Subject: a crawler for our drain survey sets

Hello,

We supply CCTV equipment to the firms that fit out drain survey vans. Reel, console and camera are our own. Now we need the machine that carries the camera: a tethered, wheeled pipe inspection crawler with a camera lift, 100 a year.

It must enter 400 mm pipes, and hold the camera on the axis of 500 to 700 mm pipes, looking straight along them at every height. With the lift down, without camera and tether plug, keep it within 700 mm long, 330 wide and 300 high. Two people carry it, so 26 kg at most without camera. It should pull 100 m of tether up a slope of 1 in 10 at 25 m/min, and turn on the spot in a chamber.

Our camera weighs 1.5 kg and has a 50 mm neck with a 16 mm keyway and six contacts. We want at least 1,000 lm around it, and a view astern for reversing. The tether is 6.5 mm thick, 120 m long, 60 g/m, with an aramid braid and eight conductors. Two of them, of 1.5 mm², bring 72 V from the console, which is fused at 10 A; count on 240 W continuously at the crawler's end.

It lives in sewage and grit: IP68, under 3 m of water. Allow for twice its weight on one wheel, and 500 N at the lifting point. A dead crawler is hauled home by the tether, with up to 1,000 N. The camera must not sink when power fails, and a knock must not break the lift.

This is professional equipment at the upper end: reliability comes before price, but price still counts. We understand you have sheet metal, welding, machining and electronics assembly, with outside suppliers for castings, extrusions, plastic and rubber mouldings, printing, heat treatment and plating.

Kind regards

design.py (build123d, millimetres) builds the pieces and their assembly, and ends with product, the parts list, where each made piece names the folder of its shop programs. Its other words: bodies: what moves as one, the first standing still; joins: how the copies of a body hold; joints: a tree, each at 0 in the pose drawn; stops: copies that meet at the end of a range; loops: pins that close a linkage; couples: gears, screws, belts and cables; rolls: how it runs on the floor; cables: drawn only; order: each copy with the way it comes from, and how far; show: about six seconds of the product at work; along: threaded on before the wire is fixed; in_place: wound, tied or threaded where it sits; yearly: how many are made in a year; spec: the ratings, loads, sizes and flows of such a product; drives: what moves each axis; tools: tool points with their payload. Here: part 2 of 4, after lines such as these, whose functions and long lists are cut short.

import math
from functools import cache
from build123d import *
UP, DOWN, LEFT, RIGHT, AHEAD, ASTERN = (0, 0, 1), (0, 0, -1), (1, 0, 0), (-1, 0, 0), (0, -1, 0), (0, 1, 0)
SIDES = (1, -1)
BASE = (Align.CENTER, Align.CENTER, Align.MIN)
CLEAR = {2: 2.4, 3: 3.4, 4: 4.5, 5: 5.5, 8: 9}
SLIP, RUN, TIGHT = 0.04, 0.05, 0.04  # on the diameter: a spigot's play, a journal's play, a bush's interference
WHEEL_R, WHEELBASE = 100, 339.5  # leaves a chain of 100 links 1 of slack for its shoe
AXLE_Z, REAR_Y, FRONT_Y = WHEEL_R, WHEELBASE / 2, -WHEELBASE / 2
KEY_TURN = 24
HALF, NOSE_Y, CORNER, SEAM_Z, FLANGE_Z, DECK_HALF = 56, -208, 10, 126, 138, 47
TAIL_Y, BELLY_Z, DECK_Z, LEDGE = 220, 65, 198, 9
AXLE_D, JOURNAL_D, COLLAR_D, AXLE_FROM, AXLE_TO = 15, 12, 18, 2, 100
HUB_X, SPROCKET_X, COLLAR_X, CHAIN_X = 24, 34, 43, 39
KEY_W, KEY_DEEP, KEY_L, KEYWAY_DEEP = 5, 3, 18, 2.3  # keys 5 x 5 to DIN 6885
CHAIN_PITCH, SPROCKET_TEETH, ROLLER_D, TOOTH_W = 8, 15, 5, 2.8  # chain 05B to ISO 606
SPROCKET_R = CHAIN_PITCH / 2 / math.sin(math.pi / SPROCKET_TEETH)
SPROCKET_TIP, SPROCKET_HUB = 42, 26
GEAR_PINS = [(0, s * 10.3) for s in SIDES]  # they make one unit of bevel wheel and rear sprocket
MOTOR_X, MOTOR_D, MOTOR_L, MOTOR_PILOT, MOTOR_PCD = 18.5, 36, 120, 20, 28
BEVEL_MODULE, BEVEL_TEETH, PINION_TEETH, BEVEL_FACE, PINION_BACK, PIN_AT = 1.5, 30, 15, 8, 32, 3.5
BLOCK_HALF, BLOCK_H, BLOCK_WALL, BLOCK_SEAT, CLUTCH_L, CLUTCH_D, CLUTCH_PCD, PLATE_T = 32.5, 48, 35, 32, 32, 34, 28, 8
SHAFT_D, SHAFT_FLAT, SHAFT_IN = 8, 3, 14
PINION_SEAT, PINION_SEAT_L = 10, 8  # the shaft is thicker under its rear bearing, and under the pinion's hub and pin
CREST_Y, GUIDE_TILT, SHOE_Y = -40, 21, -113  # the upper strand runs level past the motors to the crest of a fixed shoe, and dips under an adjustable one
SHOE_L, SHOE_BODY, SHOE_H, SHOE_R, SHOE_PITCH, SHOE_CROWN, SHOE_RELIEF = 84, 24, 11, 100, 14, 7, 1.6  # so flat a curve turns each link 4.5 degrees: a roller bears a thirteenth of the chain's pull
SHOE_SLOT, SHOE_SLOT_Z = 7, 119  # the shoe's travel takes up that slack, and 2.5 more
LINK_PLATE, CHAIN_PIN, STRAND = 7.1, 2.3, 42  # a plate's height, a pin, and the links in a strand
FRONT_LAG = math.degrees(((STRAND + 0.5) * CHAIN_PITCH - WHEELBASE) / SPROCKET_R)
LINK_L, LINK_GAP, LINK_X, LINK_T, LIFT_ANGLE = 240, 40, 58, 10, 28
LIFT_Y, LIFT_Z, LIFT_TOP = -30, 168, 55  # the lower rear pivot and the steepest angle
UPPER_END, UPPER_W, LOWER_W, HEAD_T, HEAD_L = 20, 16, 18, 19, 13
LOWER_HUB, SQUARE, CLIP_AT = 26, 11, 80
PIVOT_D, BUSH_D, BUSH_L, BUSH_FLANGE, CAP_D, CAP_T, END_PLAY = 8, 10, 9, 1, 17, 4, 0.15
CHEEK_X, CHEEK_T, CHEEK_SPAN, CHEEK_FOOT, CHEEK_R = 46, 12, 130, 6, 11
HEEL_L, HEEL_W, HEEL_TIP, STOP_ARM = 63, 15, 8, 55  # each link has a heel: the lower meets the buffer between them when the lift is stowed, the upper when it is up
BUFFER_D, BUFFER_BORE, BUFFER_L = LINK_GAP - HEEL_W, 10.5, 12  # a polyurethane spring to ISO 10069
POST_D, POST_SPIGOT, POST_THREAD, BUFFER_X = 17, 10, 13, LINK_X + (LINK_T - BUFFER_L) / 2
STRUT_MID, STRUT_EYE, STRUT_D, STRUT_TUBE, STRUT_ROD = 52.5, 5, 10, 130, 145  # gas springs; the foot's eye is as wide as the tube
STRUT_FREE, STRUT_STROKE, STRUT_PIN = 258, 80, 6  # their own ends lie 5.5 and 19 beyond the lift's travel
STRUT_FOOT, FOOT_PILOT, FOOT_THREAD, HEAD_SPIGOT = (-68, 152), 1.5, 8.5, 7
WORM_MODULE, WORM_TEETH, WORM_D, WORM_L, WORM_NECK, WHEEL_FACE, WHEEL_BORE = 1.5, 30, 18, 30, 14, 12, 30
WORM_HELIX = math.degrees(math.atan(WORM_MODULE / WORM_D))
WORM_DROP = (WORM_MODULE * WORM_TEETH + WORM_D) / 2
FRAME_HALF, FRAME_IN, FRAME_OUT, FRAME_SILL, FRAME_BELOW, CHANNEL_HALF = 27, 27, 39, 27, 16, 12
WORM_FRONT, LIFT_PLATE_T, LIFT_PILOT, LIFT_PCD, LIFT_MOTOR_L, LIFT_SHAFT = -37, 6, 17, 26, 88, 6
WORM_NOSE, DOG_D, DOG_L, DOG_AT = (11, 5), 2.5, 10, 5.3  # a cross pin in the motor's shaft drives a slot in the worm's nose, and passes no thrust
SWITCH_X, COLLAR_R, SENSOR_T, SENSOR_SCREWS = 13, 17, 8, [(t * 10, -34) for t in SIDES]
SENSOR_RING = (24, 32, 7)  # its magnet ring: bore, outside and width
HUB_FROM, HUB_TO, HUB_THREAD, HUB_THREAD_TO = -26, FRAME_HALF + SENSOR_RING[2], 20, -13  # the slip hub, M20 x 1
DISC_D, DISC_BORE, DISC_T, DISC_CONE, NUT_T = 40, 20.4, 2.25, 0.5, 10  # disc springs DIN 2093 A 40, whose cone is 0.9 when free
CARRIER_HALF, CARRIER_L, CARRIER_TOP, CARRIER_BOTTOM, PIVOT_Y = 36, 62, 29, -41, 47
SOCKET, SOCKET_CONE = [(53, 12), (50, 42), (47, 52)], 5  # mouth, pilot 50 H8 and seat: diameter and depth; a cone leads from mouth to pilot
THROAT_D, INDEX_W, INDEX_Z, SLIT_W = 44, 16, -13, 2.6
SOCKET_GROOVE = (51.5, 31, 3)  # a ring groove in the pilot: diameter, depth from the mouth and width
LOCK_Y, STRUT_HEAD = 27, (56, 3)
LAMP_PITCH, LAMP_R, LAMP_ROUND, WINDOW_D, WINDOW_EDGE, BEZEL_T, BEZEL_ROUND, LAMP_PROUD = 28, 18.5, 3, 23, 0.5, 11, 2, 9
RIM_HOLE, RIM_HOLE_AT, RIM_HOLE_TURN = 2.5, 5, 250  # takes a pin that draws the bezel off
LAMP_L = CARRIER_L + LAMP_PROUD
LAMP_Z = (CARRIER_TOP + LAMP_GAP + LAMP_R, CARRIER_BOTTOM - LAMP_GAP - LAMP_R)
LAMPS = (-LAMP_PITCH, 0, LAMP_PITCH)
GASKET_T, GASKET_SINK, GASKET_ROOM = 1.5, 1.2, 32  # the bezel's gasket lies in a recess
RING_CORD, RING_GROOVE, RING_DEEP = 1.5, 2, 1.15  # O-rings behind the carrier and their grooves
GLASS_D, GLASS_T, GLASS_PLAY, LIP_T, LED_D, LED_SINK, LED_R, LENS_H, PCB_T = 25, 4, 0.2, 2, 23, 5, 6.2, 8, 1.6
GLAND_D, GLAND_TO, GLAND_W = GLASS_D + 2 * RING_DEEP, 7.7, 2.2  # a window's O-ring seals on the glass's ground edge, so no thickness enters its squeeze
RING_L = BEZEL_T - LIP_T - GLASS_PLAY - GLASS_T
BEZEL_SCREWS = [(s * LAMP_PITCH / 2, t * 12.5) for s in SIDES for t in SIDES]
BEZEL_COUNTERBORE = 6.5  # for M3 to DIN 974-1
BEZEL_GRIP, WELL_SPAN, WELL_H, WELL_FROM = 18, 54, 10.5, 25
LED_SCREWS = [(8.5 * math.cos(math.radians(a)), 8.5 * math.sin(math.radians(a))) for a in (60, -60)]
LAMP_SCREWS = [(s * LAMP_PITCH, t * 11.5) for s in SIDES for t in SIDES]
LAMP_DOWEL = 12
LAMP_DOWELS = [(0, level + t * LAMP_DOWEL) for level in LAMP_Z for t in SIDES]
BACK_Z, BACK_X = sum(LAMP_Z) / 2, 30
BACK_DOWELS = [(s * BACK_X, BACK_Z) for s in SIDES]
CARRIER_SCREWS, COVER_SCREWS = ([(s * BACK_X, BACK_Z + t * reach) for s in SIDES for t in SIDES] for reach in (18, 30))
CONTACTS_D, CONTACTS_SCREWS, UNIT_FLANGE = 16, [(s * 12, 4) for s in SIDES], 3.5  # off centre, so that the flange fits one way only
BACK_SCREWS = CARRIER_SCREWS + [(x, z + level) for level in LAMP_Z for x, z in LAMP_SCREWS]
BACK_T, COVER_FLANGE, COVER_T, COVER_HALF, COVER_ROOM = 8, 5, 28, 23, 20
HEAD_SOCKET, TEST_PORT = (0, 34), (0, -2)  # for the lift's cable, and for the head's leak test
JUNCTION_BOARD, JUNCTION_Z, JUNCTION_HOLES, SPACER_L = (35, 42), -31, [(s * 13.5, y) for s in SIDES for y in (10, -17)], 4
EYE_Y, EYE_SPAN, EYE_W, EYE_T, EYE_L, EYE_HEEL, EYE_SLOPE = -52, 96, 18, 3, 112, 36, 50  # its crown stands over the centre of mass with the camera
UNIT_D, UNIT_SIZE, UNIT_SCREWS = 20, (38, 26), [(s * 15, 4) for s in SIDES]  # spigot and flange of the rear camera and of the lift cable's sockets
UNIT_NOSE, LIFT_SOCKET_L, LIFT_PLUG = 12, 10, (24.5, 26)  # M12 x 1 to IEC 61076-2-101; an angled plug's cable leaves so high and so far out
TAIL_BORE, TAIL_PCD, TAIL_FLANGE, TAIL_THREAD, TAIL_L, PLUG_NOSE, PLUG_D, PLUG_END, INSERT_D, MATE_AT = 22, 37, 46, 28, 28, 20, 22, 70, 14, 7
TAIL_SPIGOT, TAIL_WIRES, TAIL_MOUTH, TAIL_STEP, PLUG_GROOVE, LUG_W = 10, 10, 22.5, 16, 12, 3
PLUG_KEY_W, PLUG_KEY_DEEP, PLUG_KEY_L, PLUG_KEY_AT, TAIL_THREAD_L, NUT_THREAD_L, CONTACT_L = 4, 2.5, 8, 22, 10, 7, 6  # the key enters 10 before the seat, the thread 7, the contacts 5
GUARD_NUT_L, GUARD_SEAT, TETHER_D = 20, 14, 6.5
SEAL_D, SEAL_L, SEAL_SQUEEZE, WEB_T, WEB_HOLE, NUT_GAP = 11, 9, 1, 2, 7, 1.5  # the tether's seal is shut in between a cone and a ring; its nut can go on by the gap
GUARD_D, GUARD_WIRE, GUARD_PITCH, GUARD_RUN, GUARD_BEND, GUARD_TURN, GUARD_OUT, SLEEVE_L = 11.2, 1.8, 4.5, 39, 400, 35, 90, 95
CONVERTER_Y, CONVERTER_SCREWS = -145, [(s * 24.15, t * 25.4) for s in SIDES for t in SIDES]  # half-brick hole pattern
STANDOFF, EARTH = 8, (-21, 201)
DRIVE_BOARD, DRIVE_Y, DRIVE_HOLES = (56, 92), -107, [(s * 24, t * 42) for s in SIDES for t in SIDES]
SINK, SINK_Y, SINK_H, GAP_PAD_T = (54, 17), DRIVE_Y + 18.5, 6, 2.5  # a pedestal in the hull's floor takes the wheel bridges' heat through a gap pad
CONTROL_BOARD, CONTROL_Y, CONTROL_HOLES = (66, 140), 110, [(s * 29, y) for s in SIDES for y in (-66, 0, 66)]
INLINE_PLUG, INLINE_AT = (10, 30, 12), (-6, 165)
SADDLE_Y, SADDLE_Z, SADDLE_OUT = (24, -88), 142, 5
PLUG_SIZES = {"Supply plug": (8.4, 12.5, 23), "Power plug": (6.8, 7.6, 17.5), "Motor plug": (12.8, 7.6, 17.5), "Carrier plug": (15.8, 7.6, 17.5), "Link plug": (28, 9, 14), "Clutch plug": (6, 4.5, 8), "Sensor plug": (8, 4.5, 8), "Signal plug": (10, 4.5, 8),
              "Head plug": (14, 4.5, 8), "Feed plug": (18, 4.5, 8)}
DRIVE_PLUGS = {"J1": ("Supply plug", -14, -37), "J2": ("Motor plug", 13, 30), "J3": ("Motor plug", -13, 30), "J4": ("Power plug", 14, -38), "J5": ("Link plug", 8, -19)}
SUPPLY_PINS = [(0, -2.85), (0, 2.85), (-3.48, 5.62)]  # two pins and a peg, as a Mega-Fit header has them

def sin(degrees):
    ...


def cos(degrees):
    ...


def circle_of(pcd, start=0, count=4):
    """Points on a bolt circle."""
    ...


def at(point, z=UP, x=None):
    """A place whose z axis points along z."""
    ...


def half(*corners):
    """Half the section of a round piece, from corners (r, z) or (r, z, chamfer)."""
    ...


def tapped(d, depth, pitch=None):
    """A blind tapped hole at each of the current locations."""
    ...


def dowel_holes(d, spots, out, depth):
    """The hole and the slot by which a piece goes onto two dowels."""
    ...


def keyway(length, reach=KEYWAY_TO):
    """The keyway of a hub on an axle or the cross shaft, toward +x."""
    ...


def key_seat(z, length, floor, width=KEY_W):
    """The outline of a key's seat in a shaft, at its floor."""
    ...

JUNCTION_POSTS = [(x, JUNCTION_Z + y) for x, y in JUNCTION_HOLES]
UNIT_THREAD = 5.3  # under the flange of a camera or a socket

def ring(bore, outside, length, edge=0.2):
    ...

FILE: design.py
def make_lower_link():
    """x runs from the cross shaft to the carrier, z from the outer face inward."""
    end, rise = LINK_L + LOWER_W / 2, HEAD_T - LINK_T
    with BuildPart() as link:
        with BuildSketch() as outline:
            Circle(LOWER_HUB / 2)
            Rectangle(end, LOWER_W, align=(Align.MIN, Align.CENTER))
            chamfer(outline.vertices().group_by(Axis.X)[-1], 4.5)
            Rectangle(HEEL_L, HEEL_W, align=(Align.MAX, Align.CENTER))
            fillet(outline.vertices().group_by(Axis.X)[0], 3)
            fillet([v for v in outline.vertices() if 1 < abs(v.X) < LOWER_HUB / 2 - 1], 12)
        extrude(amount=HEAD_T)
        with BuildSketch(Plane.XZ):
            Polygon((-HEEL_L, LINK_T), (LINK_L - HEAD_L - rise, LINK_T), (LINK_L - HEAD_L, HEAD_T), (-HEEL_L, HEAD_T), align=None)
        extrude(amount=LOWER_HUB, both=True, mode=Mode.SUBTRACT)
        Box(SQUARE, SQUARE, HEAD_T, align=BASE, mode=Mode.SUBTRACT)
        with Locations((LINK_L, 0)):
            Hole(BUSH_D / 2)
    return link.part


def make_upper_link():
    """x runs from the cheek to the carrier, and y points down. Its heel is cranked, so that it lies level at the top of the lift."""
    with BuildPart() as link:
        with BuildSketch() as outline:
            Rectangle(LINK_L, UPPER_W, align=(Align.MIN, Align.CENTER))
            with Locations((0, 0), (LINK_L, 0)):
                Circle(UPPER_END / 2)
            with Locations(Rot(Z=180 + LIFT_TOP)):
                Polygon((0, -HEEL_W / 2), (HEEL_L, -HEEL_W / 2), (HEEL_L, HEEL_TIP - HEEL_W / 2), (0, UPPER_END / 2), align=None)
            fillet([v for v in outline.vertices() if v.Y < -UPPER_END], 3)
            fillet([v for v in outline.vertices() if abs(abs(v.Y) - UPPER_W / 2) < 0.01 or v.X < 1 - UPPER_END / 2 and v.Y > -UPPER_END / 2], 20)
        extrude(amount=LINK_T)
        with Locations((0, 0), (LINK_L, 0)):
            Hole(BUSH_D / 2)
        with Locations((CLIP_AT, 0)):
            Hole(2)  # M4, for the cable's clip
    return link.part


CHEEK_L, CHEEK_RISE = CHEEK_SPAN + 12, LIFT_Z + LINK_GAP - DECK_Z


def make_cheek():
    """The upper link's rear bearing block; the origin lies on the pivot, in the outer face, and y points up."""
    foot = CHEEK_FOOT - CHEEK_RISE
    with BuildPart() as cheek:
        with BuildSketch(Plane.XY.offset(-CHEEK_T)) as outline:
            Polygon((-CHEEK_L / 2, -CHEEK_RISE), (CHEEK_L / 2, -CHEEK_RISE), (CHEEK_L / 2, foot), (42, foot), (12, CHEEK_R), (-12, CHEEK_R), (-42, foot), (-CHEEK_L / 2, foot), align=None)
            fillet([v for v in outline.vertices() if abs(v.X) < 50], 12)
        extrude(amount=CHEEK_T)
        CounterBoreHole(2.5, PIVOT_D / 2, 2.2)  # M5
        with Locations(*[at((t * CHEEK_SPAN / 2, 0, -CHEEK_T / 2), ASTERN) for t in SIDES]):
            Hole(CLEAR[5] / 2)
    return cheek.part


def pivot_sleeve(collar_d, collar_l, journal_l):
    """A spigot, a spacing collar and a journal, drawn tight by an M5 screw."""
    spigot, r = (PIVOT_D - SLIP) / 2, (PIVOT_D - TIGHT - RUN) / 2  # a bush's bore closes by its interference
    with BuildPart() as sleeve:
        revolve(half((2.6, -2), (spigot, -2, 0.3), (spigot, 0), (collar_d / 2, 0, 0.3), (collar_d / 2, collar_l, 0.3), (r, collar_l), (r, collar_l + journal_l, 0.3), (2.6, collar_l + journal_l)), Axis.Z)
    return sleeve.part


UPPER_JOURNAL, LOWER_JOURNAL = LINK_T + BUSH_FLANGE + 2 * END_PLAY, HEAD_T + 2 * BUSH_FLANGE + 2 * END_PLAY
HEAD_X = LINK_X + LINK_T - HEAD_T


def make_upper_sleeve():
    return pivot_sleeve(12, LINK_X - BUSH_FLANGE - END_PLAY - CARRIER_HALF, UPPER_JOURNAL)


def make_cheek_sleeve():
    return pivot_sleeve(19, LINK_X - BUSH_FLANGE - END_PLAY - CHEEK_X, UPPER_JOURNAL)


def make_lower_sleeve():
    return pivot_sleeve(17, HEAD_X - BUSH_FLANGE - END_PLAY - CARRIER_HALF, LOWER_JOURNAL)


FOOT_TO, HEAD_FROM, HEAD_TO = STRUT_MID + STRUT_D / 2 + END_PLAY, STRUT_MID - STRUT_EYE / 2 - END_PLAY, STRUT_MID + STRUT_EYE / 2 + END_PLAY


def make_strut_foot_sleeve():
    """It is pushed through the gas spring's eye into its pilot in the lid; z = 0 lies on the lid's wall."""
    r, end = (STRUT_PIN - RUN) / 2, FOOT_TO - DECK_HALF
    with BuildPart() as sleeve:
        revolve(half((2.05, -FOOT_PILOT), (r, -FOOT_PILOT, 0.3), (r, end), (2.05, end)), Axis.Z)
    return sleeve.part


def make_strut_head_sleeve():
    spigot, r, collar_l, end = (HEAD_SPIGOT - SLIP) / 2, (STRUT_PIN - RUN) / 2, HEAD_FROM - CARRIER_HALF, HEAD_TO - CARRIER_HALF
    with BuildPart() as sleeve:
        revolve(half((2.05, -2), (spigot, -2, 0.3), (spigot, 0), (5.5, 0, 0.3), (5.5, collar_l, 0.3), (r, collar_l), (r, end, 0.3), (2.05, end)), Axis.Z)
    return sleeve.part


def make_stop_post():
    """Carries a buffer, and is drawn tight on the lid's wall by an M6 screw."""
    spigot, r, collar_l = (POST_SPIGOT - SLIP) / 2, BUFFER_BORE / 2, BUFFER_X - DECK_HALF
    with BuildPart() as post:
        revolve(half((3.1, -2), (spigot, -2, 0.3), (spigot, 0), (POST_D / 2, 0, 0.3), (POST_D / 2, collar_l, 0.3), (r, collar_l), (r, collar_l + BUFFER_L, 0.5), (3.1, collar_l + BUFFER_L)), Axis.Z)
    return post.part


def make_bush():
    r = (BUSH_D + TIGHT) / 2
    with BuildPart() as bush:
        revolve(half((PIVOT_D / 2, -BUSH_FLANGE, 0.3), (6.5, -BUSH_FLANGE), (6.5, 0), (r, 0), (r, BUSH_L, 0.3), (PIVOT_D / 2, BUSH_L)), Axis.Z)
    return bush.part


def make_pivot_cap():
    return ring(CLEAR[5], CAP_D, CAP_T, 0.4)


BACK_THREAD, DOWEL_OUT = 9.5, 4  # how far the back plate's dowels stand out
DOWEL_DEEP = DOWEL_OUT + 0.5


def make_camera_carrier():
    with BuildPart() as carrier:
        with Locations((0, 0, CARRIER_BOTTOM)):
            Box(2 * CARRIER_HALF, CARRIER_L, CARRIER_TOP - CARRIER_BOTTOM, align=(Align.CENTER, Align.MIN, Align.MIN))
        with Locations(at((0, 0, 0), AHEAD)):
            CounterSinkHole(SOCKET[0][0] / 2, SOCKET[0][0] / 2 + 0.5, SOCKET[0][1], 90)
            for d, depth in SOCKET[1:]:
                Hole(d / 2, depth)
        with Locations(at((0, SOCKET[0][1], 0), ASTERN)):
            Cone(SOCKET[0][0] / 2, SOCKET[1][0] / 2, SOCKET_CONE, align=BASE, mode=Mode.SUBTRACT)
        with Locations(at((0, SOCKET_GROOVE[1], 0), ASTERN)):
            Cylinder(SOCKET_GROOVE[0] / 2, SOCKET_GROOVE[2], align=BASE, mode=Mode.SUBTRACT)
        with BuildSketch(Plane.XZ):  # the slit that marks the bottom
            with Locations((0, -SOCKET[0][0] / 2)):
                SlotOverall(5, SLIT_W, rotation=90)
        extrude(amount=-SOCKET[0][1], mode=Mode.SUBTRACT)
        with BuildSketch(Plane.XZ) as throat:  # its key stops the camera from turning
            Circle(THROAT_D / 2)
            with Locations((0, INDEX_Z)):
                Rectangle(INDEX_W, THROAT_D, align=(Align.CENTER, Align.MAX), mode=Mode.SUBTRACT)
            fillet(throat.vertices().group_by(Axis.Y)[0], 3.2)
        extrude(amount=-CARRIER_L, mode=Mode.SUBTRACT)
        for s in SIDES:
            with Locations(*[at((s * CARRIER_HALF, PIVOT_Y, t * LINK_GAP / 2), (s, 0, 0)) for t in SIDES]):
                tapped(5, 14.5)
                Hole(PIVOT_D / 2, 2.2)
            with Locations(at((s * CARRIER_HALF, *STRUT_HEAD), (s, 0, 0))):
                CounterBoreHole(2, HEAD_SPIGOT / 2, 2.2, 15)  # M4, through to the throat
            with Locations(at((s * CARRIER_HALF, LOCK_Y, 0), (s, 0, 0))):
                Hole(2.5, 15)  # M5, locks the camera
        with Locations(*[at((x, CARRIER_L, z), ASTERN) for x, z in CARRIER_SCREWS]):
            tapped(4, BACK_THREAD)
        dowel_holes(4, [(x, CARRIER_L, z) for x, z in BACK_DOWELS], ASTERN, DOWEL_DEEP)
    return carrier.part


LAMP_SEAM, RIM_HOLE_WAY = 0.5, Vector(cos(RIM_HOLE_TURN), sin(RIM_HOLE_TURN))


def lamp_outline():
    with BuildSketch() as outline:
        SlotCenterToCenter(2 * LAMP_PITCH, 2 * LAMP_R)
    return outline.sketch


def make_lamp_housing():
    """z = 0 is its front face; the light goes toward +z."""
    with BuildPart() as housing:
        extrude(lamp_outline(), -LAMP_L)
        fillet(housing.edges().group_by(Axis.Z)[0], LAMP_ROUND)
        chamfer(housing.edges().group_by(Axis.Z)[-1], LAMP_SEAM)
        with Locations(*[(x, 0) for x in LAMPS]):
            CounterBoreHole(3, LED_D / 2 + 0.25, LED_SINK, WELL_FROM)
        with Locations(*[(x + u, v, -LED_SINK) for x in LAMPS for u, v in LED_SCREWS]):
            tapped(2, 5.2)
        with BuildSketch(Plane.XY.offset(-LAMP_L)):  # the wiring well
            SlotCenterToCenter(WELL_SPAN, WELL_H)
        extrude(amount=LAMP_L - WELL_FROM, mode=Mode.SUBTRACT)
        with Locations(*[at((x, y, -LAMP_L), DOWN) for x, y in BEZEL_SCREWS]):
            CounterBoreHole(CLEAR[3] / 2, BEZEL_COUNTERBORE / 2, LAMP_L - BEZEL_GRIP)
        with Locations(*[at((x, y, -LAMP_L), DOWN) for x, y in LAMP_SCREWS]):
            tapped(4, BACK_THREAD)
        dowel_holes(3, [(0, t * LAMP_DOWEL, -LAMP_L) for t in SIDES], DOWN, DOWEL_DEEP)
    return housing.part


def make_bezel():
    with BuildPart() as bezel:
        extrude(lamp_outline(), BEZEL_T)
        fillet(bezel.edges().group_by(Axis.Z)[-1], BEZEL_ROUND)
        chamfer(bezel.edges().group_by(Axis.Z)[0], LAMP_SEAM)
        with Locations(*[(x, 0, BEZEL_T) for x in LAMPS]):
            CounterSinkHole(WINDOW_D / 2, WINDOW_D / 2 + WINDOW_EDGE, BEZEL_T, 90)
        with Locations(*[at((x, 0, 0), DOWN) for x in LAMPS]):
            Hole(GLASS_D / 2 + 0.05, BEZEL_T - LIP_T)
            Hole(GLAND_D / 2, GLAND_TO)
            Hole(GASKET_ROOM / 2, GASKET_SINK)
        with Locations(at(Vector(-LAMP_PITCH, 0, RIM_HOLE_AT) + RIM_HOLE_WAY * LAMP_R, RIM_HOLE_WAY, UP)):
            Hole(RIM_HOLE / 2, RIM_HOLE)
        with Locations(*[at((x, y, 0), DOWN) for x, y in BEZEL_SCREWS]):
            tapped(3, 8)
    return bezel.part


def make_bezel_gasket():
    """A narrow frame round the three lamps, inside the screws."""
    with BuildPart() as gasket:
        with BuildSketch():
            with GridLocations(LAMP_PITCH, 0, 3, 1):
                Circle(GASKET_ROOM / 2 - 0.5)
                Circle(GLAND_D / 2 + 0.15, mode=Mode.SUBTRACT)
            Rectangle(2 * LAMP_PITCH, 9, mode=Mode.SUBTRACT)
        extrude(amount=GASKET_T)
    return gasket.part


def make_lens_ring():
    """The glass rests on its step, and its rim closes the O-ring's gland."""
    bore, seat, r = LED_D / 2 + 0.25, GLASS_D / 2 + 0.05, GLAND_D / 2 - 0.05
    with BuildPart() as lens_ring:
        revolve(half((bore, 0, 0.3), (r, 0, 0.3), (r, GLAND_TO - GLAND_W), (seat, GLAND_TO - GLAND_W), (seat, RING_L), (bore, RING_L)), Axis.Z)
    return lens_ring.part


WIRE_SLOT, COVER_L, COVER_WALL, COVER_R, COVER_EARS, HEAD_ROOM = (17, 8), LAMP_Z[0] - LAMP_Z[1] + 18, 4, 10.5, 71, 8


def well_line(grown=0):
    """The line of the O-ring round a lamp housing's well."""
    with BuildSketch() as outline:
        SlotCenterToCenter(WELL_SPAN, WELL_H + 2.7 + 2 * grown)
    return outline.sketch


def cover_line(grown=0):
    """The line of the O-ring round the junction's room."""
    inset = 1.8 - grown
    with BuildSketch() as outline:
        with Locations((0, BACK_Z)):
            RectangleRounded(2 * (COVER_HALF - inset), COVER_L - 2 * inset, COVER_R - inset)
    return outline.sketch


def ring_groove(line):
    return line(RING_GROOVE / 2) - line(-RING_GROOVE / 2)


def make_back_plate():
    """Carrier, light bars and cover each sit on two of its dowels, with screws of their own; z points forward and y up."""
    with BuildPart() as plate:
        with BuildSketch():
            with Locations((0, BACK_Z)):
                RectangleRounded(2 * CARRIER_HALF, LAMP_Z[0] - LAMP_Z[1] + 2 * (LAMP_R - LAMP_ROUND), 6)
        extrude(amount=-BACK_T)
        CounterSinkHole(CONTACTS_D / 2, CONTACTS_D / 2 + 0.6, BACK_T, 90)
        with Locations(*CONTACTS_SCREWS):
            tapped(3, UNIT_THREAD)
        with Locations(*BACK_SCREWS):
            Hole(CLEAR[4] / 2)
        with Locations(*COVER_SCREWS):
            Hole(2)  # M4
        with Locations(*BACK_DOWELS):
            Hole(2)
        with Locations(*LAMP_DOWELS):
            Hole(1.5, DOWEL_OUT)
        for z in LAMP_Z:
            extrude(Location((0, z)) * ring_groove(well_line), RING_DEEP, DOWN, mode=Mode.SUBTRACT)
        with BuildSketch():  # each passes a light bar's plug
            with Locations(*[(0, z) for z in LAMP_Z]):
                SlotOverall(*WIRE_SLOT)
        extrude(amount=-BACK_T, mode=Mode.SUBTRACT)
        chamfer([edge for face in plate.faces().filter_by(Plane.XY) for wire in face.inner_wires() if abs(wire.bounding_box().size.X - WIRE_SLOT[0]) < 0.01 for edge in wire.edges()], 0.5)
        with Locations(*[at((x, z, -BACK_T), DOWN) for x, z in JUNCTION_POSTS]):
            tapped(3, UNIT_THREAD)
    return plate.part


def make_junction_cover():
    """It comes off by its own four screws: its flange clears the heads of the others."""
    with BuildPart() as cover:
        with BuildSketch() as flange:
            with Locations((0, BACK_Z)):
                RectangleRounded(2 * COVER_HALF, COVER_L, COVER_R)
                RectangleRounded(2 * CARRIER_HALF, COVER_EARS, 6)
            fillet([v for v in flange.vertices() if abs(abs(v.X) - COVER_HALF) < 0.01 and abs(v.Y - BACK_Z) < COVER_EARS / 2 + 1], 6.5)
        extrude(amount=-COVER_FLANGE)
        for wall, depth, mode in ((0, COVER_T, Mode.ADD), (COVER_WALL, COVER_ROOM, Mode.SUBTRACT)):
            with BuildSketch():
                with Locations((0, BACK_Z)):
                    RectangleRounded(2 * (COVER_HALF - wall), COVER_L - 2 * wall, COVER_R - wall)
            extrude(amount=-depth, mode=mode)
        chamfer(cover.edges().group_by(Axis.Z)[0], 1.5)
        extrude(ring_groove(cover_line), RING_DEEP, DOWN, mode=Mode.SUBTRACT)
        for spots, d in ((COVER_SCREWS, CLEAR[4]), (CARRIER_SCREWS, HEAD_ROOM)):
            with Locations(*spots):
                Hole(d / 2)
        dowel_holes(4, [(x, y, 0) for x, y in BACK_DOWELS], UP, COVER_FLANGE)
        with Locations(at((*HEAD_SOCKET, -COVER_T), DOWN)):
            CounterSinkHole(UNIT_D / 2, UNIT_D / 2 + 0.6, COVER_T - COVER_ROOM, 90)
            with Locations(*UNIT_SCREWS):
                tapped(3, UNIT_THREAD)
        with Locations(TEST_PORT):
            Hole(2.5)  # M5
    return cover.part


def make_lifting_eye():
    """A hook finds the crown of its V."""
    crown = EYE_HEEL * math.tan(math.radians(EYE_SLOPE))
    with BuildPart() as eye:
        with BuildSketch(Plane.XZ):
            with BuildLine():
                FilletPolyline(*[(x, z + EYE_T / 2) for x, z in ((-EYE_L / 2, 0), (-EYE_HEEL, 0), (0, crown), (EYE_HEEL, 0), (EYE_L / 2, 0))], radius=1.5 * EYE_T)
            trace(line_width=EYE_T)
        extrude(amount=EYE_W / 2, both=True)
        with GridLocations(EYE_SPAN, 0, 2, 1):
            Hole(CLEAR[5] / 2)
    return eye.part


TAIL_NECK, TAIL_SLOT_W, TAIL_SLOT_TO, LUG_TO = TAIL_THREAD - 2.4, PLUG_KEY_W + 0.1, PLUG_KEY_AT - PLUG_KEY_L / 2 - 0.5, 6.5


def make_tail_socket():
    """z = 0 lies on the hull's tail; the thread is M28 x 1.5. Its slot takes the plug's key, and its keyway clocks the insert."""
    r, groove, thread, wires, root = (TAIL_BORE - SLIP) / 2, TAIL_BORE / 2 - 1.15, TAIL_THREAD / 2, TAIL_WIRES / 2, TAIL_L - TAIL_THREAD_L
    with BuildPart() as socket:
        revolve(half((wires, -TAIL_SPIGOT), (r, -TAIL_SPIGOT, 0.5), (r, -6), (groove, -6), (groove, -4), (r, -4), (r, 0), (TAIL_FLANGE / 2, 0, 0.3), (TAIL_FLANGE / 2, 5, 0.5), (TAIL_NECK / 2, 5), (TAIL_NECK / 2, root),
                     (thread, root), (thread, TAIL_L, 0.9), (TAIL_MOUTH / 2, TAIL_L, 0.4), (TAIL_MOUTH / 2, TAIL_STEP), (PLUG_NOSE / 2, TAIL_STEP, 0.6), (PLUG_NOSE / 2, MATE_AT),
                     (INSERT_D / 2, MATE_AT), (INSERT_D / 2, -MATE_AT), (wires, -MATE_AT)), Axis.Z)
        extrude(key_seat(TAIL_L, 2 * (TAIL_L - TAIL_SLOT_TO), PLUG_NOSE / 2, TAIL_SLOT_W), thread, mode=Mode.SUBTRACT)
        with Locations((0, 0, -TAIL_SPIGOT)):
            Box(LUG_TO, LUG_W, TAIL_SPIGOT - MATE_AT, align=(Align.MIN, Align.CENTER, Align.MIN), mode=Mode.SUBTRACT)
        with Locations(*circle_of(TAIL_PCD, 45)):
            Hole(CLEAR[4] / 2)
    return socket.part


CONE, PLUG_THREAD, PLUG_FACE = (28, 44), 11, MATE_AT + 1
SEAL_FROM = CONE[1] + WEB_T
SEAL_RIM = SEAL_FROM + 0.3 * (SEAL_D - WEB_HOLE)  # the seal's seat is a drill's cone of 118 degrees
PLUG_KEY_FLOOR, LUG_AT = (TAIL_MOUTH - RUN) / 2 - PLUG_KEY_DEEP, PLUG_FACE + LUG_W / 2


def make_plug_body():
    """The tether's aramid is potted in its cone; z = 0 lies on the hull's tail. The notch in its nose clocks the insert to the key."""
    r, groove, guide, barrel = (PLUG_NOSE - RUN) / 2, PLUG_NOSE / 2 - 1.15, (TAIL_MOUTH - RUN) / 2, PLUG_D / 2
    with BuildPart() as plug:
        revolve(half((INSERT_D / 2, PLUG_FACE, 0.3), (r, PLUG_FACE, 0.5), (r, PLUG_GROOVE), (groove, PLUG_GROOVE), (groove, PLUG_GROOVE + 2), (r, PLUG_GROOVE + 2), (r, TAIL_STEP + 0.5), (guide, TAIL_STEP + 0.5, 0.4),
                     (guide, TAIL_L), (13, TAIL_L), (13, TAIL_L + 4), (barrel, TAIL_L + 4), (barrel, PLUG_END, 1),
                     (SEAL_D / 2, PLUG_END), (SEAL_D / 2, SEAL_RIM), (WEB_HOLE / 2, SEAL_FROM), (WEB_HOLE / 2, CONE[1]), (5.5, CONE[1]), (INSERT_D / 2, CONE[0])), Axis.Z)
        extrude(key_seat(PLUG_KEY_AT, PLUG_KEY_L, PLUG_KEY_FLOOR, PLUG_KEY_W), PLUG_KEY_W, mode=Mode.SUBTRACT)
        extrude(key_seat(PLUG_FACE, 2 * LUG_W, 0, LUG_W), r, mode=Mode.SUBTRACT)
        with Locations((0, 0, PLUG_END)):
            tapped(14, PLUG_THREAD, 1.5)
    return plug.part


NUT_FROM, NUT_TO = TAIL_L - NUT_THREAD_L, TAIL_L + 12


def make_plug_nut():
    # Its grip is knurled, and drawn plain
    with BuildPart() as nut:
        revolve(half((TAIL_THREAD / 2, NUT_FROM), (17, NUT_FROM, 0.6), (17, NUT_TO, 1.5), (PLUG_D / 2 + 0.1, NUT_TO), (PLUG_D / 2 + 0.1, TAIL_L + 4, 0.3),
                     (TAIL_THREAD / 2 + 0.25, TAIL_L + 4), (TAIL_THREAD / 2 + 0.25, TAIL_L), (TAIL_THREAD / 2, TAIL_L)), Axis.Z)
    return nut.part


GUARD_FLATS, GUARD_BORE, GUARD_THREAD = (17, 8), 7.5, 9
GLAND_RING_FROM, GLAND_RING_TO = SEAL_FROM + SEAL_L - SEAL_SQUEEZE, PLUG_END + NUT_GAP - GUARD_THREAD


def make_gland_ring():
    """Drives the tether's seal into its cone, and keeps the nut from twisting it."""
    return ring(WEB_HOLE, SEAL_D - 0.1, GLAND_RING_TO - GLAND_RING_FROM)


def make_guard_nut():
    """Squeezes the tether's seal with M14 x 1.5, and holds the guard spring."""
    with BuildPart() as nut:
        revolve(half((GUARD_BORE / 2, -GUARD_THREAD), (7, -GUARD_THREAD, 1), (7, -3), (5.8, -3), (5.8, 0), (10, 0, 0.3), (10, GUARD_FLATS[1] + 2), (7.5, GUARD_NUT_L), (GUARD_D / 2, GUARD_NUT_L, 0.4), (GUARD_D / 2, GUARD_NUT_L - GUARD_SEAT), (GUARD_BORE / 2, GUARD_NUT_L - GUARD_SEAT)), Axis.Z)
        with GridLocations(GUARD_FLATS[0] + 4, 0, 2, 1):
            Box(4, 20, GUARD_FLATS[1], align=BASE, mode=Mode.SUBTRACT)
    return nut.part


def board(size, holes):
    with BuildPart() as blank:
        with BuildSketch():
            RectangleRounded(*size, 3)
            with Locations(*holes):
                Circle(1.6, mode=Mode.SUBTRACT)
        extrude(amount=PCB_T)
    return blank.part


def make_drive_board():
    _, x, y = DRIVE_PLUGS["J1"]
    with BuildPart() as blank:
        add(board(DRIVE_BOARD, DRIVE_HOLES))
        with Locations(*[(x + u, y + v) for u, v in SUPPLY_PINS]):
            Hole(0.9)
    return blank.part


def make_control_board():
    return board(CONTROL_BOARD, CONTROL_HOLES)


def make_junction_board():
    return board(JUNCTION_BOARD, JUNCTION_HOLES)


def make_led_board():
    with BuildPart() as blank:
        Cylinder(LED_D / 2, PCB_T, align=BASE)
        with Locations(*LED_SCREWS):
            Hole(1.1)
    return blank.part


# Bought parts


def hexagon(across, z):
    with BuildSketch(Plane.XY.offset(z)) as shape:
        RegularPolygon(across / 2, 6, major_radius=False)
    return shape.sketch


@cache
def make_cap_screw(d, length):
    """ISO 4762"""
    head, key = {2: (3.8, 1.5), 3: (5.5, 2.5), 4: (7, 3), 5: (8.5, 4), 8: (13, 6)}[d]
    with BuildPart() as screw:
        revolve(half((0, -length), (d / 2, -length, d / 8), (d / 2, 0), (head / 2, 0), (head / 2, d, d / 10), (0, d)), Axis.Z)
        extrude(hexagon(key, d), -0.55 * d, mode=Mode.SUBTRACT)
    return screw.part


@cache
def make_button_screw(d, length):
    """ISO 7380"""
    head, high, key = {3: (5.7, 1.65, 2), 4: (7.6, 2.2, 2.5), 5: (9.5, 2.75, 3), 6: (10.5, 3.3, 4)}[d]
    with BuildPart() as screw:
        with BuildSketch(Plane.XZ):
            with BuildLine():
                Polyline((0.38 * d, high), (0, high), (0, -length), (0.38 * d, -length), (d / 2, 0.12 * d - length), (d / 2, 0), (head / 2, 0), (head / 2, 0.15 * high))
                RadiusArc((head / 2, 0.15 * high), (0.38 * d, high), -0.6 * head)
            make_face()
        revolve(axis=Axis.Z)
        extrude(hexagon(key, high), -0.6 * high, mode=Mode.SUBTRACT)
    return screw.part


@cache
def make_set_screw(d, length):
    """ISO 4026"""
    with BuildPart() as screw:
        revolve(half((0, -length), (d / 2, -length, d / 8), (d / 2, 0), (0, 0)), Axis.Z)
        extrude(hexagon(d / 2, 0), -d / 2, mode=Mode.SUBTRACT)
    return screw.part


@cache
def make_pin(d, length):
    with BuildPart() as pin:
        revolve(half((0, 0), (d / 2, 0, min(d, length) / 10), (d / 2, length, min(d, length) / 10), (0, length)), Axis.Z)
    return pin.part


@cache
def make_washer(bore, outside, thickness):
    with BuildPart() as washer:
        Cylinder(outside / 2, thickness, align=BASE)
        Hole(bore / 2)
    return washer.part


@cache
def make_bearing_ring(bore, outside, width, inner):
    """The inner ring, or the outer one with its balls and shields."""
    parting = bore + 0.32 * (outside - bore)
    return ring(bore, parting, width, 0.3) if inner else ring(parting + 0.4, outside, width, 0.3)


@cache
def make_angular_ring(bore, outside, width, inner):
    """Of an angular-contact bearing; the outer ring's broad face lies at z = 0. The balls are drawn as a cone of 25 degrees"""
    narrow = bore / 2 + 1.3 + (0 if inner else 0.01)
    wide, seat = narrow + width * math.tan(math.radians(25)), (bore if inner else outside) / 2
    with BuildPart() as race:
        revolve(half((seat, 0, 0.3), (narrow, 0), (wide, width), (seat, width, 0.3)), Axis.Z)
    return race.part


@cache
def make_o_ring(bore, cord):
    with BuildPart() as seal:
        Torus((bore + cord) / 2, cord / 2)
    return seal.part

def make_laid_ring(line, cord):
    """An O-ring as it lies in its groove."""
    path = line.face().outer_wire()
    with BuildPart() as seal:
        with BuildSketch(Plane(path @ 0, z_dir=path % 0)):
            Circle(cord / 2)
        sweep(path=path)
    return seal.part


def make_gap_pad():
    """Drawn unsqueezed."""
    with BuildPart() as pad:
        Box(SINK[0] - 2, SINK[1] - 1, GAP_PAD_T, align=BASE)
    return pad.part


def make_earth_terminal():
    """A ring terminal for M4; its barrel points along x."""
    with BuildPart() as terminal:
        Cylinder(4, 0.8, align=BASE)
        Box(8, 3.6, 0.8, align=(Align.MIN, Align.CENTER, Align.MIN))
        with Locations((6, 0, 0)):
            Box(5, 3.6, 3.6, align=(Align.MIN, Align.CENTER, Align.MIN))
        Hole(2.15)
    return terminal.part


def make_shaft_seal():
    """Its open side, which holds pressure, lies at z = 0; its lips are drawn free."""
    with BuildPart() as seal:
        revolve(half((12, 0), (12, 5), (7.45, 5), (7.45, 4.4), (8.2, 3.6), (7.3, 1.4), (8, 0.4), (9.4, 0.4), (9.4, 3.6), (10.8, 3.6), (10.8, 0)), Axis.Z)
    return seal.part


@cache
def make_key(length, width=KEY_W):
    with BuildPart() as key:
        extrude(key_seat(0, length, 0, width), width)
    return key.part


def make_e_clip():
    with BuildPart() as clip:
        with BuildSketch():
            Circle(11.5)
            Circle(6, mode=Mode.SUBTRACT)
            Polygon((0, -5.2), (4, -5.2), (12, -7), (12, 7), (4, 5.2), (0, 5.2), align=None, mode=Mode.SUBTRACT)
        extrude(amount=1.3)
    return clip.part


def tooth_half_angle(r, module, teeth, backlash):
    """Half the angle that an involute tooth of 20 degrees spans at a radius, in degrees."""
    pitch_r = module * teeth / 2
    involute = lambda a: math.tan(a) - a
    pressure = math.acos(min(1, pitch_r * cos(20) / r))
    return math.degrees((math.pi * module / 2 - backlash) / 2 / pitch_r + involute(math.radians(20)) - involute(pressure))


def toothed(teeth, flank):
    """A gear's outline with a tooth on +x, from points (r, half angle) of a flank, root first."""
    spot = lambda r, a: (r * cos(a), r * sin(a))
    step, rising, falling = 360 / teeth, [spot(r, -a) for r, a in flank], [spot(r, a) for r, a in flank[::-1]]
    with BuildLine() as tooth:
        Line(*rising[:2])
        ThreePointArc(*rising[1:])
        ThreePointArc(rising[-1], spot(flank[-1][0], 0), falling[0])
        ThreePointArc(*falling[:-1])
        Polyline(*falling[-2:], spot(flank[0][0], step - flank[0][1]))
    return Face(Wire([edge.rotate(Axis.Z, k * step) for k in range(teeth) for edge in tooth.edges()]))


def flank_of(module, teeth, backlash):
    r = module * teeth / 2
    return [(q, tooth_half_angle(q, module, teeth, backlash)) for q in (r - 1.25 * module, max(r * cos(20), r - 0.9 * module), r, r + module)]


def make_worm_wheel():
    """Throated: its flanks wrap round the worm and bear along a line."""
    # The hobbed gaps are drawn as one section swept along a helix of the worm's lead angle
    wrap, throat, tip = 14, WORM_D / 2 - WORM_MODULE, WORM_MODULE * (WORM_TEETH / 2 + 1.5)
    centre, lead = WORM_MODULE * WORM_TEETH / 2 + wrap, 2 * math.pi * wrap * math.tan(math.radians(WORM_HELIX))
    tooth = [*flank_of(WORM_MODULE, WORM_TEETH, 0.1)[:3], (tip, tooth_half_angle(tip, WORM_MODULE, WORM_TEETH, 0.1))]
    near, far = ([(centre - r * cos(180 / WORM_TEETH - a), s * r * sin(180 / WORM_TEETH - a)) for r, a in tooth] for s in SIDES)
    with BuildPart() as gap:
        with BuildSketch(Plane.XZ):
            with BuildLine():
                Polyline(near[1], near[0], far[0], far[1])
                ThreePointArc(*far[1:])
                Line(far[-1], near[-1])
                ThreePointArc(*near[:0:-1])
            make_face()
        sweep(path=Edge.make_helix(lead, lead / 4, wrap), is_frenet=True)
    with BuildPart() as wheel:
        with Locations((0, 0, -WHEEL_FACE / 2)):
            add(ring(WHEEL_BORE, 2 * tip, WHEEL_FACE, 0.3))
        Torus(WORM_DROP, throat, mode=Mode.SUBTRACT)
        with PolarLocations(0, WORM_TEETH, 180 / WORM_TEETH):
            with Locations(at((centre, -lead / 8, 0), ASTERN, RIGHT) * Rot(Z=-45)):
                add(gap.part, mode=Mode.SUBTRACT)
    return wheel.part


def make_disc_spring():
    with BuildPart() as disc:
        revolve(half((DISC_BORE / 2, 0), (DISC_D / 2, DISC_CONE), (DISC_D / 2, DISC_CONE + DISC_T), (DISC_BORE / 2, DISC_T)), Axis.Z)
    return disc.part


def make_slip_nut():
    """ISO 4035"""
    with BuildPart() as nut:
        extrude(hexagon(30, 0), NUT_T)
        revolve(half((HUB_THREAD / 2, 0), (15, 0), (17.4, 1.9), (17.4, NUT_T - 1.9), (15, NUT_T), (HUB_THREAD / 2, NUT_T)), Axis.Z, mode=Mode.INTERSECT)
    return nut.part


def bevel_teeth(teeth, mate):
    """The toothed rim of a straight bevel gear with its cone's apex at the origin and its body toward -z."""
    cone = math.degrees(math.atan2(teeth, mate))
    reach, virtual = BEVEL_MODULE * math.hypot(teeth, mate) / 2, teeth / cos(cone)
    heel = lambda h: (reach * sin(cone) + h * cos(cone), -reach * cos(cone) + h * sin(cone))
    toe = lambda h: tuple(v * (1 - BEVEL_FACE / reach) for v in heel(h))
    rays = [(*heel(r - BEVEL_MODULE * virtual / 2 + 0.05 * (k == 3)), a / cos(cone)) for k, (r, a) in enumerate(flank_of(BEVEL_MODULE, virtual, 0.1))]
    cuts = [Location((0, 0, -depth)) * toothed(teeth, [(r * depth / -z, a) for r, z, a in rays]) for depth in (-toe(BEVEL_MODULE)[1] - 1, 1 - heel(-3)[1])]
    with BuildPart() as gear:
        loft(cuts, ruled=True)
        revolve(half((0, heel(-2.6)[1]), heel(-2.6), heel(BEVEL_MODULE), toe(BEVEL_MODULE), toe(-2.6), (0, toe(-2.6)[1])), Axis.Z, mode=Mode.INTERSECT)
    return gear.part


def make_bevel_wheel():
    with BuildPart() as wheel:
        add(bevel_teeth(BEVEL_TEETH, PINION_TEETH))
        revolve(half((0, MOTOR_X - SPROCKET_X), (SPROCKET_HUB / 2, MOTOR_X - SPROCKET_X, 0.4), (SPROCKET_HUB / 2, -10), (11, -10), (11, MOTOR_X - HUB_X), (0, MOTOR_X - HUB_X)), Axis.Z)
        with Locations(*[at((x, y, MOTOR_X - SPROCKET_X), DOWN) for x, y in GEAR_PINS]):
            Hole(1.5, 4.5)
        Hole(AXLE_D / 2 + 0.01)
        with Locations((0, 0, MOTOR_X - SPROCKET_X)):
            keyway(SPROCKET_X)
    return wheel.part


def make_bevel_pinion():
    with BuildPart() as pinion:
        add(bevel_teeth(PINION_TEETH, BEVEL_TEETH))
        with Locations((0, 0, -PINION_BACK)):
            Cylinder(8, 9, align=BASE)
        with Locations(at((0, 0, -PINION_BACK), DOWN)):
            CounterBoreHole(SHAFT_D / 2, PINION_SEAT / 2, PINION_SEAT_L)
        with Locations(at((0, 0, PIN_AT - PINION_BACK), LEFT)):
            Hole(1.5)
    return pinion.part


def sprocket_pins(centre, start, count):
    """Pins that lie on a sprocket, clockwise from so many degrees past its top."""
    return [Vector(centre, 0) + Vector(0, SPROCKET_R).rotate(Axis.Z, -start - 360 * k / SPROCKET_TEETH) for k in range(count)]


def upper_strand(screw_z):
    """Its line from the front sprocket, under the adjustable shoe with its screws at that height, and over the fixed one; the rear axle is the origin, x points astern and y up."""
    reach, start = SHOE_R + ROLLER_D / 2, sprocket_pins(-WHEELBASE, 180 + FRONT_LAG, 9)[-1]
    crest, moved = Vector(CREST_Y - REAR_Y, SPROCKET_R), Vector(SHOE_Y - REAR_Y, screw_z - AXLE_Z + SHOE_R - SHOE_CROWN)
    between = (moved + crest - Vector(0, reach)) / 2
    on, off = (moved + ((point - moved).normalized() * reach).rotate(Axis.Z, sense * math.degrees(math.acos(reach / (point - moved).length))) for point, sense in ((start, 1), (between, -1)))
    return Wire([Line(start, on), RadiusArc(on, off, -reach), Line(off, 2 * between - off), RadiusArc(2 * between - off, crest, reach), Line(crest, (0, SPROCKET_R))])


@cache
def shoe_screw_z():
    """The height at which the adjustable shoe takes up the slack."""
    low, high = SHOE_SLOT_Z - SHOE_SLOT / 2, SHOE_SLOT_Z + SHOE_SLOT / 2
    while high - low > 0.001:
        middle = (low + high) / 2
        low, high = (middle, high) if upper_strand(middle).length > STRAND * CHAIN_PITCH else (low, middle)
    return low


def chain_pins():
    """The 100 pins of a chain."""
    lower, upper = [Vector(-CHAIN_PITCH * (k + 0.5), -SPROCKET_R) for k in range(STRAND)], upper_strand(shoe_screw_z())
    return sprocket_pins(0, 0, 8) + lower + sprocket_pins(-WHEELBASE, 180 + FRONT_LAG, 9) + [upper @ (k / STRAND) for k in range(1, STRAND)]


def make_chain():
    pins = chain_pins()
    middles = [Location((a + b) / 2, math.degrees(math.atan2(b.Y - a.Y, b.X - a.X))) for a, b in zip(pins, pins[1:] + pins[:1])]
    with BuildPart() as chain:
        with BuildSketch(Plane.XY.offset(1.6), Plane.XY.offset(-2.85)):
            with Locations(*middles):
                SlotCenterToCenter(CHAIN_PITCH, LINK_PLATE)
        extrude(amount=1.25)
        with Locations(*pins):
            Cylinder(ROLLER_D / 2, 3.2)
            Cylinder(CHAIN_PIN / 2, 8.6)
    return chain.part


def gearmotor(d, length, gearbox, pilot, pcd, shaft):
    """The case of a planetary gearmotor, with its face at z = 0."""
    r = d / 2
    with BuildPart() as case:
        revolve(half((0, -length), (r - 1, -length, 1), (r - 1, 12 - length), (r - 0.5, 12 - length), (r - 0.5, -gearbox), (r, -gearbox), (r, 0, 0.4), (pilot / 2, 0), (pilot / 2, 2, 0.3), (0, 2)), Axis.Z)
        Hole(shaft / 2 + 0.05, 12)
        with Locations(*circle_of(pcd, 45)):
            Hole(1.5, 7)
    return case.part


def make_drive_gearmotor():
    return gearmotor(MOTOR_D, MOTOR_L, 48, MOTOR_PILOT, MOTOR_PCD, SHAFT_D)


def make_lift_gearmotor():
    return gearmotor(2 * FRAME_BELOW, LIFT_MOTOR_L, 40, LIFT_PILOT, LIFT_PCD, LIFT_SHAFT)


def motor_shaft(d, length):
    with BuildPart() as shaft:
        revolve(half((0, -12), (d / 2, -12), (d / 2, length, 0.4), (0, length)), Axis.Z)
    return shaft.part


def make_drive_gearmotor_shaft():
    with BuildPart() as shaft:
        add(motor_shaft(SHAFT_D, PLATE_T + SHAFT_IN))
        with Locations((SHAFT_FLAT, 0, PLATE_T)):
            Box(SHAFT_D, SHAFT_D, SHAFT_IN, align=(Align.MIN, Align.CENTER, Align.MIN), mode=Mode.SUBTRACT)
    return shaft.part


def make_lift_gearmotor_shaft():
    with BuildPart() as shaft:
        add(motor_shaft(LIFT_SHAFT, 20))
        with Locations(at((0, 0, DOG_AT), LEFT)):
            Hole(DOG_D / 2)
    return shaft.part


def make_clutch_field():
    """z = 0 is its mounting face."""
    with BuildPart() as field:
        revolve(half((7.1, 0), (CLUTCH_D / 2, 0, 0.4), (CLUTCH_D / 2, -14, 0.4), (7.1, -14)), Axis.Z)
        with PolarLocations(CLUTCH_PCD / 2, 2):
            Hole(1.5, 6)
    return field.part


def make_clutch_rotor():
    """Rotor and armature with their teeth engaged."""
    with BuildPart() as rotor:
        revolve(half((0, -0.5), (7, -0.5), (7, -14.3), (15, -14.3), (15, -21), (13, -21), (13, -22), (15, -22), (15, -26), (9, -26), (9, 0.5 - CLUTCH_L), (0, 0.5 - CLUTCH_L)), Axis.Z)
        with BuildSketch():
            Circle(SHAFT_D / 2 + 0.01)
            with Locations((SHAFT_FLAT + 0.01, 0)):
                Rectangle(SHAFT_D, SHAFT_D, align=(Align.MIN, Align.CENTER), mode=Mode.SUBTRACT)
        extrude(amount=-CLUTCH_L, mode=Mode.SUBTRACT)
    return rotor.part


def make_strut_tube():
    """The eye's axis is y, and the tube points along z."""
    with BuildPart() as tube:
        revolve(half((0, 12), (STRUT_D / 2, 12, 1.5), (STRUT_D / 2, STRUT_TUBE, 1), (1.55, STRUT_TUBE), (1.55, 30), (0, 30)), Axis.Z)
        with BuildSketch(Plane.XZ):
            SlotCenterPoint((0, 4), (0, 8), 9.5)
            Circle(STRUT_PIN / 2, mode=Mode.SUBTRACT)
        extrude(amount=STRUT_D / 2, both=True)
    return tube.part


def make_strut_rod():
    with BuildPart() as rod:
        Cylinder(1.5, STRUT_ROD, align=BASE)
        with BuildSketch(Plane.XZ):
            SlotCenterPoint((0, 4), (0, 8), 9.5)
        extrude(amount=STRUT_EYE / 2, both=True)
        with Locations(at((0, 0, 0), AHEAD)):
            Hole(STRUT_PIN / 2)
    return rod.part


def make_angle_sensor():
    """The read head lies on the worm frame's side, under its magnet ring; x points astern and y up."""
    with BuildPart() as case:
        with BuildSketch():
            with Locations((0, -25.5)):
                RectangleRounded(28, 25, 3)
            Circle(SENSOR_RING[1] / 2 + 1, mode=Mode.SUBTRACT)
        extrude(amount=SENSOR_T)
        with Locations(*[(*spot, SENSOR_T) for spot in SENSOR_SCREWS]):
            CounterBoreHole(CLEAR[3] / 2, 3, 4)
    return case.part


def make_angle_sensor_rotor():
    return ring(*SENSOR_RING)


def fitting(thread, length, across, high, nose_d, nose_l, bore=0):
    """A fitting with a thread toward -z, a hexagon and a round nose."""
    with BuildPart() as part:
        revolve(half((bore / 2, -length), (thread / 2, -length, 0.5), (thread / 2, 0), (bore / 2, 0)), Axis.Z)
        revolve(half((bore / 2, high), (nose_d / 2, high), (nose_d / 2, high + nose_l, nose_d / 8), (bore / 2, high + nose_l)), Axis.Z)
        extrude(hexagon(across, 0), high)
        if bore:
            Hole(bore / 2)
    return part.part


def make_end_switch():
    return fitting(5, FRAME_OUT - COLLAR_R - 1.5, 8, 2.5, 5, 4)


def make_test_plug():
    with BuildPart() as plug:
        revolve(half((0, -6), (2.5, -6, 0.5), (2.5, 0), (4.5, 0), (4.5, 2.5, 0.5), (0, 2.5)), Axis.Z)
        extrude(hexagon(2.5, 2.5), -2.5, mode=Mode.SUBTRACT)
    return plug.part


def make_fill_valve():
    return fitting(8, 8, 12, 4, 9.5, 12)


UNIT_RING = -3  # where a flanged unit's O-ring lies on its spigot


def flanged(spigot, length, size, screws, nose_d):
    """A sealed unit with a spigot toward -z, a flange for two screws, and a round nose."""
    r, groove = (spigot - SLIP) / 2, spigot / 2 - 1.15
    with BuildPart() as unit:
        revolve(half((0, -length), (r, -length, 0.5), (r, UNIT_RING - 1), (groove, UNIT_RING - 1), (groove, UNIT_RING + 1), (r, UNIT_RING + 1), (r, 0), (nose_d / 2, 0), (nose_d / 2, UNIT_NOSE, nose_d / 8), (0, UNIT_NOSE)), Axis.Z)
        with BuildSketch():
            RectangleRounded(*size, 4)
        extrude(amount=UNIT_FLANGE)
        with Locations(*screws):
            Hole(CLEAR[3] / 2)
    return unit.part


def make_rear_camera():
    with BuildPart() as camera:
        add(flanged(UNIT_D, 14, UNIT_SIZE, UNIT_SCREWS, 23))
        with Locations((0, 0, UNIT_NOSE)):
            Hole(3.5, 1.5)
            with PolarLocations(6.2, 6):
                Hole(1.3, 0.8)
    return camera.part


def make_camera_contacts():
    with BuildPart() as insert:
        add(flanged(CONTACTS_D, BACK_T + 2, (32, 22), CONTACTS_SCREWS, 15))
        with Locations((0, 0, UNIT_NOSE)):
            with PolarLocations(3.5, 6):
                Hole(0.8, 6)
    return insert.part


def make_lift_socket():
    """Its hole in the wall passes the plug on its leads."""
    return flanged(UNIT_D, LIFT_SOCKET_L, UNIT_SIZE, UNIT_SCREWS, 12)


def make_lift_plug():
    """Angled, with its cable toward +x; z = 0 lies under its socket's flange."""
    high, out = LIFT_PLUG
    with BuildPart() as plug:
        revolve(half((6, UNIT_FLANGE + 1), (7.5, UNIT_FLANGE + 1, 0.5), (7.5, 16, 0.5), (6.5, 16), (6.5, high + 6.5, 2), (0, high + 6.5), (0, UNIT_NOSE), (6, UNIT_NOSE)), Axis.Z)
        with Locations(at((0, 0, high), LEFT)):
            Cone(6, 4.5, out, align=BASE)
    return plug.part


TETHER_CONTACTS = [(4.2 * cos(a), 4.2 * sin(a)) for a in (180, *range(-120, 121, 40))]


def make_socket_insert():
    """The crawler is the dead side: it has the pins, deep in the socket's shell. z = 0 lies on the hull's tail."""
    r, boss = (INSERT_D - SLIP) / 2, (TAIL_WIRES - SLIP) / 2
    with BuildPart() as insert:
        revolve(half((0, -TAIL_SPIGOT), (boss, -TAIL_SPIGOT, 0.4), (boss, -MATE_AT), (r, -MATE_AT, 0.4), (r, MATE_AT, 0.4), (0, MATE_AT)), Axis.Z)
        with Locations((0, 0, -TAIL_SPIGOT)):
            Box(LUG_TO - 0.2, LUG_W - RUN, TAIL_SPIGOT - MATE_AT, align=(Align.MIN, Align.CENTER, Align.MIN))
        with Locations(*[(x, y, MATE_AT) for x, y in TETHER_CONTACTS]):
            Cylinder(0.75, CONTACT_L, align=BASE)
    return insert.part


def make_plug_insert():
    """The tether is the live side: it has the sockets, out of a finger's reach. z = 0 lies on the hull's tail."""
    with BuildPart() as insert:
        with Locations((0, 0, PLUG_FACE)):
            add(make_pin(INSERT_D - SLIP, 2 * MATE_AT))
        with Locations(at((0, 0, LUG_AT), LEFT)):
            Cylinder((LUG_W - RUN) / 2, INSERT_D / 2 + 2, align=BASE)
        with Locations(*[at((x, y, PLUG_FACE), DOWN) for x, y in TETHER_CONTACTS]):
            Hole(0.75, CONTACT_L)
    return insert.part


def make_potting():
    """It fills the web's hole too, up to the tether's seal."""
    with BuildPart() as resin:
        revolve(half((TETHER_D / 2, 3 * MATE_AT + 1), (INSERT_D / 2, 3 * MATE_AT + 1), (INSERT_D / 2, CONE[0]), (5.5, CONE[1]), (WEB_HOLE / 2, CONE[1]), (WEB_HOLE / 2, SEAL_FROM), (TETHER_D / 2, SEAL_FROM)), Axis.Z)
    return resin.part


def make_tether_grommet():
    """Drawn unsqueezed: its ring takes a ninth of its length, and so closes it on the tether and on the bore."""
    with BuildPart() as grommet:
        revolve(half((TETHER_D / 2, SEAL_FROM), (WEB_HOLE / 2, SEAL_FROM), (SEAL_D / 2, SEAL_RIM), (SEAL_D / 2, SEAL_FROM + SEAL_L), (TETHER_D / 2, SEAL_FROM + SEAL_L)), Axis.Z)
    return grommet.part


def make_lens():
    """Three total-reflection cones on one front plate."""
    with BuildPart() as lens:
        with PolarLocations(LED_R, 3):
            Cone(3.2, 5.2, LENS_H - 2, align=BASE)
            with Locations((0, 0, LENS_H - 2)):
                Cylinder(5.2, 2, align=BASE)
            with Locations((0, 0, LENS_H)):
                Hole(0.9, 2)
            Hole(2.6, 2.6)
        with Locations((0, 0, LENS_H - 2)):
            Cylinder(LED_R, 1, align=BASE)
    return lens.part


def make_converter():
    with BuildPart() as brick:
        with BuildSketch():
            RectangleRounded(58, 61, 2)
        extrude(amount=13)
        with Locations((0, 0, 13)):
            with GridLocations(40, 0, 2, 1):
                Box(8, 30, 5, align=BASE)
        with Locations(*CONVERTER_SCREWS):
            Hole(CLEAR[3] / 2)
    return brick.part


def make_standoff():
    with BuildPart() as post:
        extrude(hexagon(5, 0), STANDOFF)
        Cylinder(1.5, 6, align=(Align.CENTER, Align.CENTER, Align.MAX))
        with Locations((0, 0, STANDOFF)):
            Hole(1.5, 6)
    return post.part


@cache
def make_plug(kind):
    """A keyed header on the board with its plug latched in."""
    length, width, high = PLUG_SIZES[kind]
    with BuildPart() as plug:
        Box(length, width, 0.6 * high, align=BASE)
        Box(length - 1, width - 1, high, align=BASE)
        with Locations((0, width / 2, 0.4 * high)):
            Box(3, 1.6, 0.5 * high, align=BASE)
    return plug.part


CLIP_RISE, CLIP_OUT = 13, 4.5


def make_cable_clip():
    """A P-clip; the cable runs along x."""
    with BuildPart() as clip:
        with BuildSketch(Plane.YZ):
            with Locations((CLIP_RISE, CLIP_OUT)):
                Circle(CLIP_OUT)
            Polygon((-5, 0), (CLIP_RISE, 0), (CLIP_RISE, 2), (-5, 2), align=None)
            with Locations((CLIP_RISE, CLIP_OUT)):
                Circle(3.2, mode=Mode.SUBTRACT)
        extrude(amount=5, both=True)
        Hole(CLEAR[4] / 2)
    return clip.part


def make_inline_plug():
    """A latched pair of housings on a self-adhesive base; the leads run along y."""
    width, length, high = INLINE_PLUG
    with BuildPart() as plug:
        Box(width + 4, 16, 1.5, align=BASE)
        with Locations((0, 0, 1.5)):
            Box(width, 16, high - 3, align=BASE)
        with Locations((0, 0, 2.5)):
            Box(width - 2, length, high - 5, align=BASE)
            Box(3.5, 12, high - 2.5, align=BASE)
    return plug.part


def make_wire_saddle():
    """Its adhesive base lies at z = 0; the leads run along x."""
    with BuildPart() as saddle:
        with BuildSketch(Plane.YZ):
            RectangleRounded(15.4, SADDLE_OUT + 3.7, 1, align=(Align.CENTER, Align.MIN))
            with Locations((0, SADDLE_OUT)):
                RectangleRounded(13, 5, 1, mode=Mode.SUBTRACT)
        extrude(amount=5, both=True)
    return saddle.part


def make_desiccant():
    with BuildPart() as pack:
        Box(30, 24, 10, align=BASE)
        fillet(pack.edges(), 2)
    return pack.part


GUARD_L = GUARD_RUN + GUARD_BEND * math.radians(GUARD_TURN) + GUARD_OUT


def guard_line(run):
    """Point and heading of the tether, so far from the guard's seat."""
    turn = min(max(math.degrees((run - GUARD_RUN) / GUARD_BEND), 0), GUARD_TURN)
    heading = Vector(sin(turn), cos(turn), 0)
    bend = Vector(GUARD_BEND * (1 - cos(turn)), GUARD_RUN + GUARD_BEND * sin(turn), 0)
    return bend + heading * (run - GUARD_RUN - GUARD_BEND * math.radians(turn)), heading


def make_guard_spring():
    r, points = (GUARD_D - GUARD_WIRE) / 2, []
    for k in range(int((GUARD_L - GUARD_WIRE) / GUARD_PITCH * 8)):
        centre, heading = guard_line(GUARD_WIRE / 2 + k * GUARD_PITCH / 8)
        points.append(centre + heading.cross(Vector(UP)) * r * sin(45 * k) + Vector(UP) * r * cos(45 * k))
    with BuildPart() as spring:
        with BuildLine() as coil:
            Spline(*points)
        with BuildSketch(Plane(coil.line @ 0, z_dir=coil.line % 0)):
            Circle(GUARD_WIRE / 2)
        sweep(is_frenet=True)
    return spring.part


def make_guard_sleeve():
    with BuildPart() as sleeve:
        revolve(half((GUARD_D / 2, 0), (GUARD_D / 2 + 0.8, 0), (GUARD_D / 2 + 0.8, 12), (5.5, 18), (5.5, SLEEVE_L, 1), (TETHER_D / 2 + 0.2, SLEEVE_L), (TETHER_D / 2 + 0.2, 14), (GUARD_D / 2, 11)), Axis.Z)
    return sleeve.part


# Places

KEY_WAY = {y: (0, -sin(turn), cos(turn)) for y, turn in ((REAR_Y, KEY_TURN), (FRONT_Y, KEY_TURN - FRONT_LAG))}
LINK_WAY, SHOE_SCREW_Z = Vector(0, -cos(LIFT_ANGLE), sin(LIFT_ANGLE)), shoe_screw_z()
AXLES = [(s, y) for y in (REAR_Y, FRONT_Y) for s in SIDES]
LOWER_REAR, UPPER_REAR = Vector(0, LIFT_Y, LIFT_Z), Vector(0, LIFT_Y, LIFT_Z + LINK_GAP)
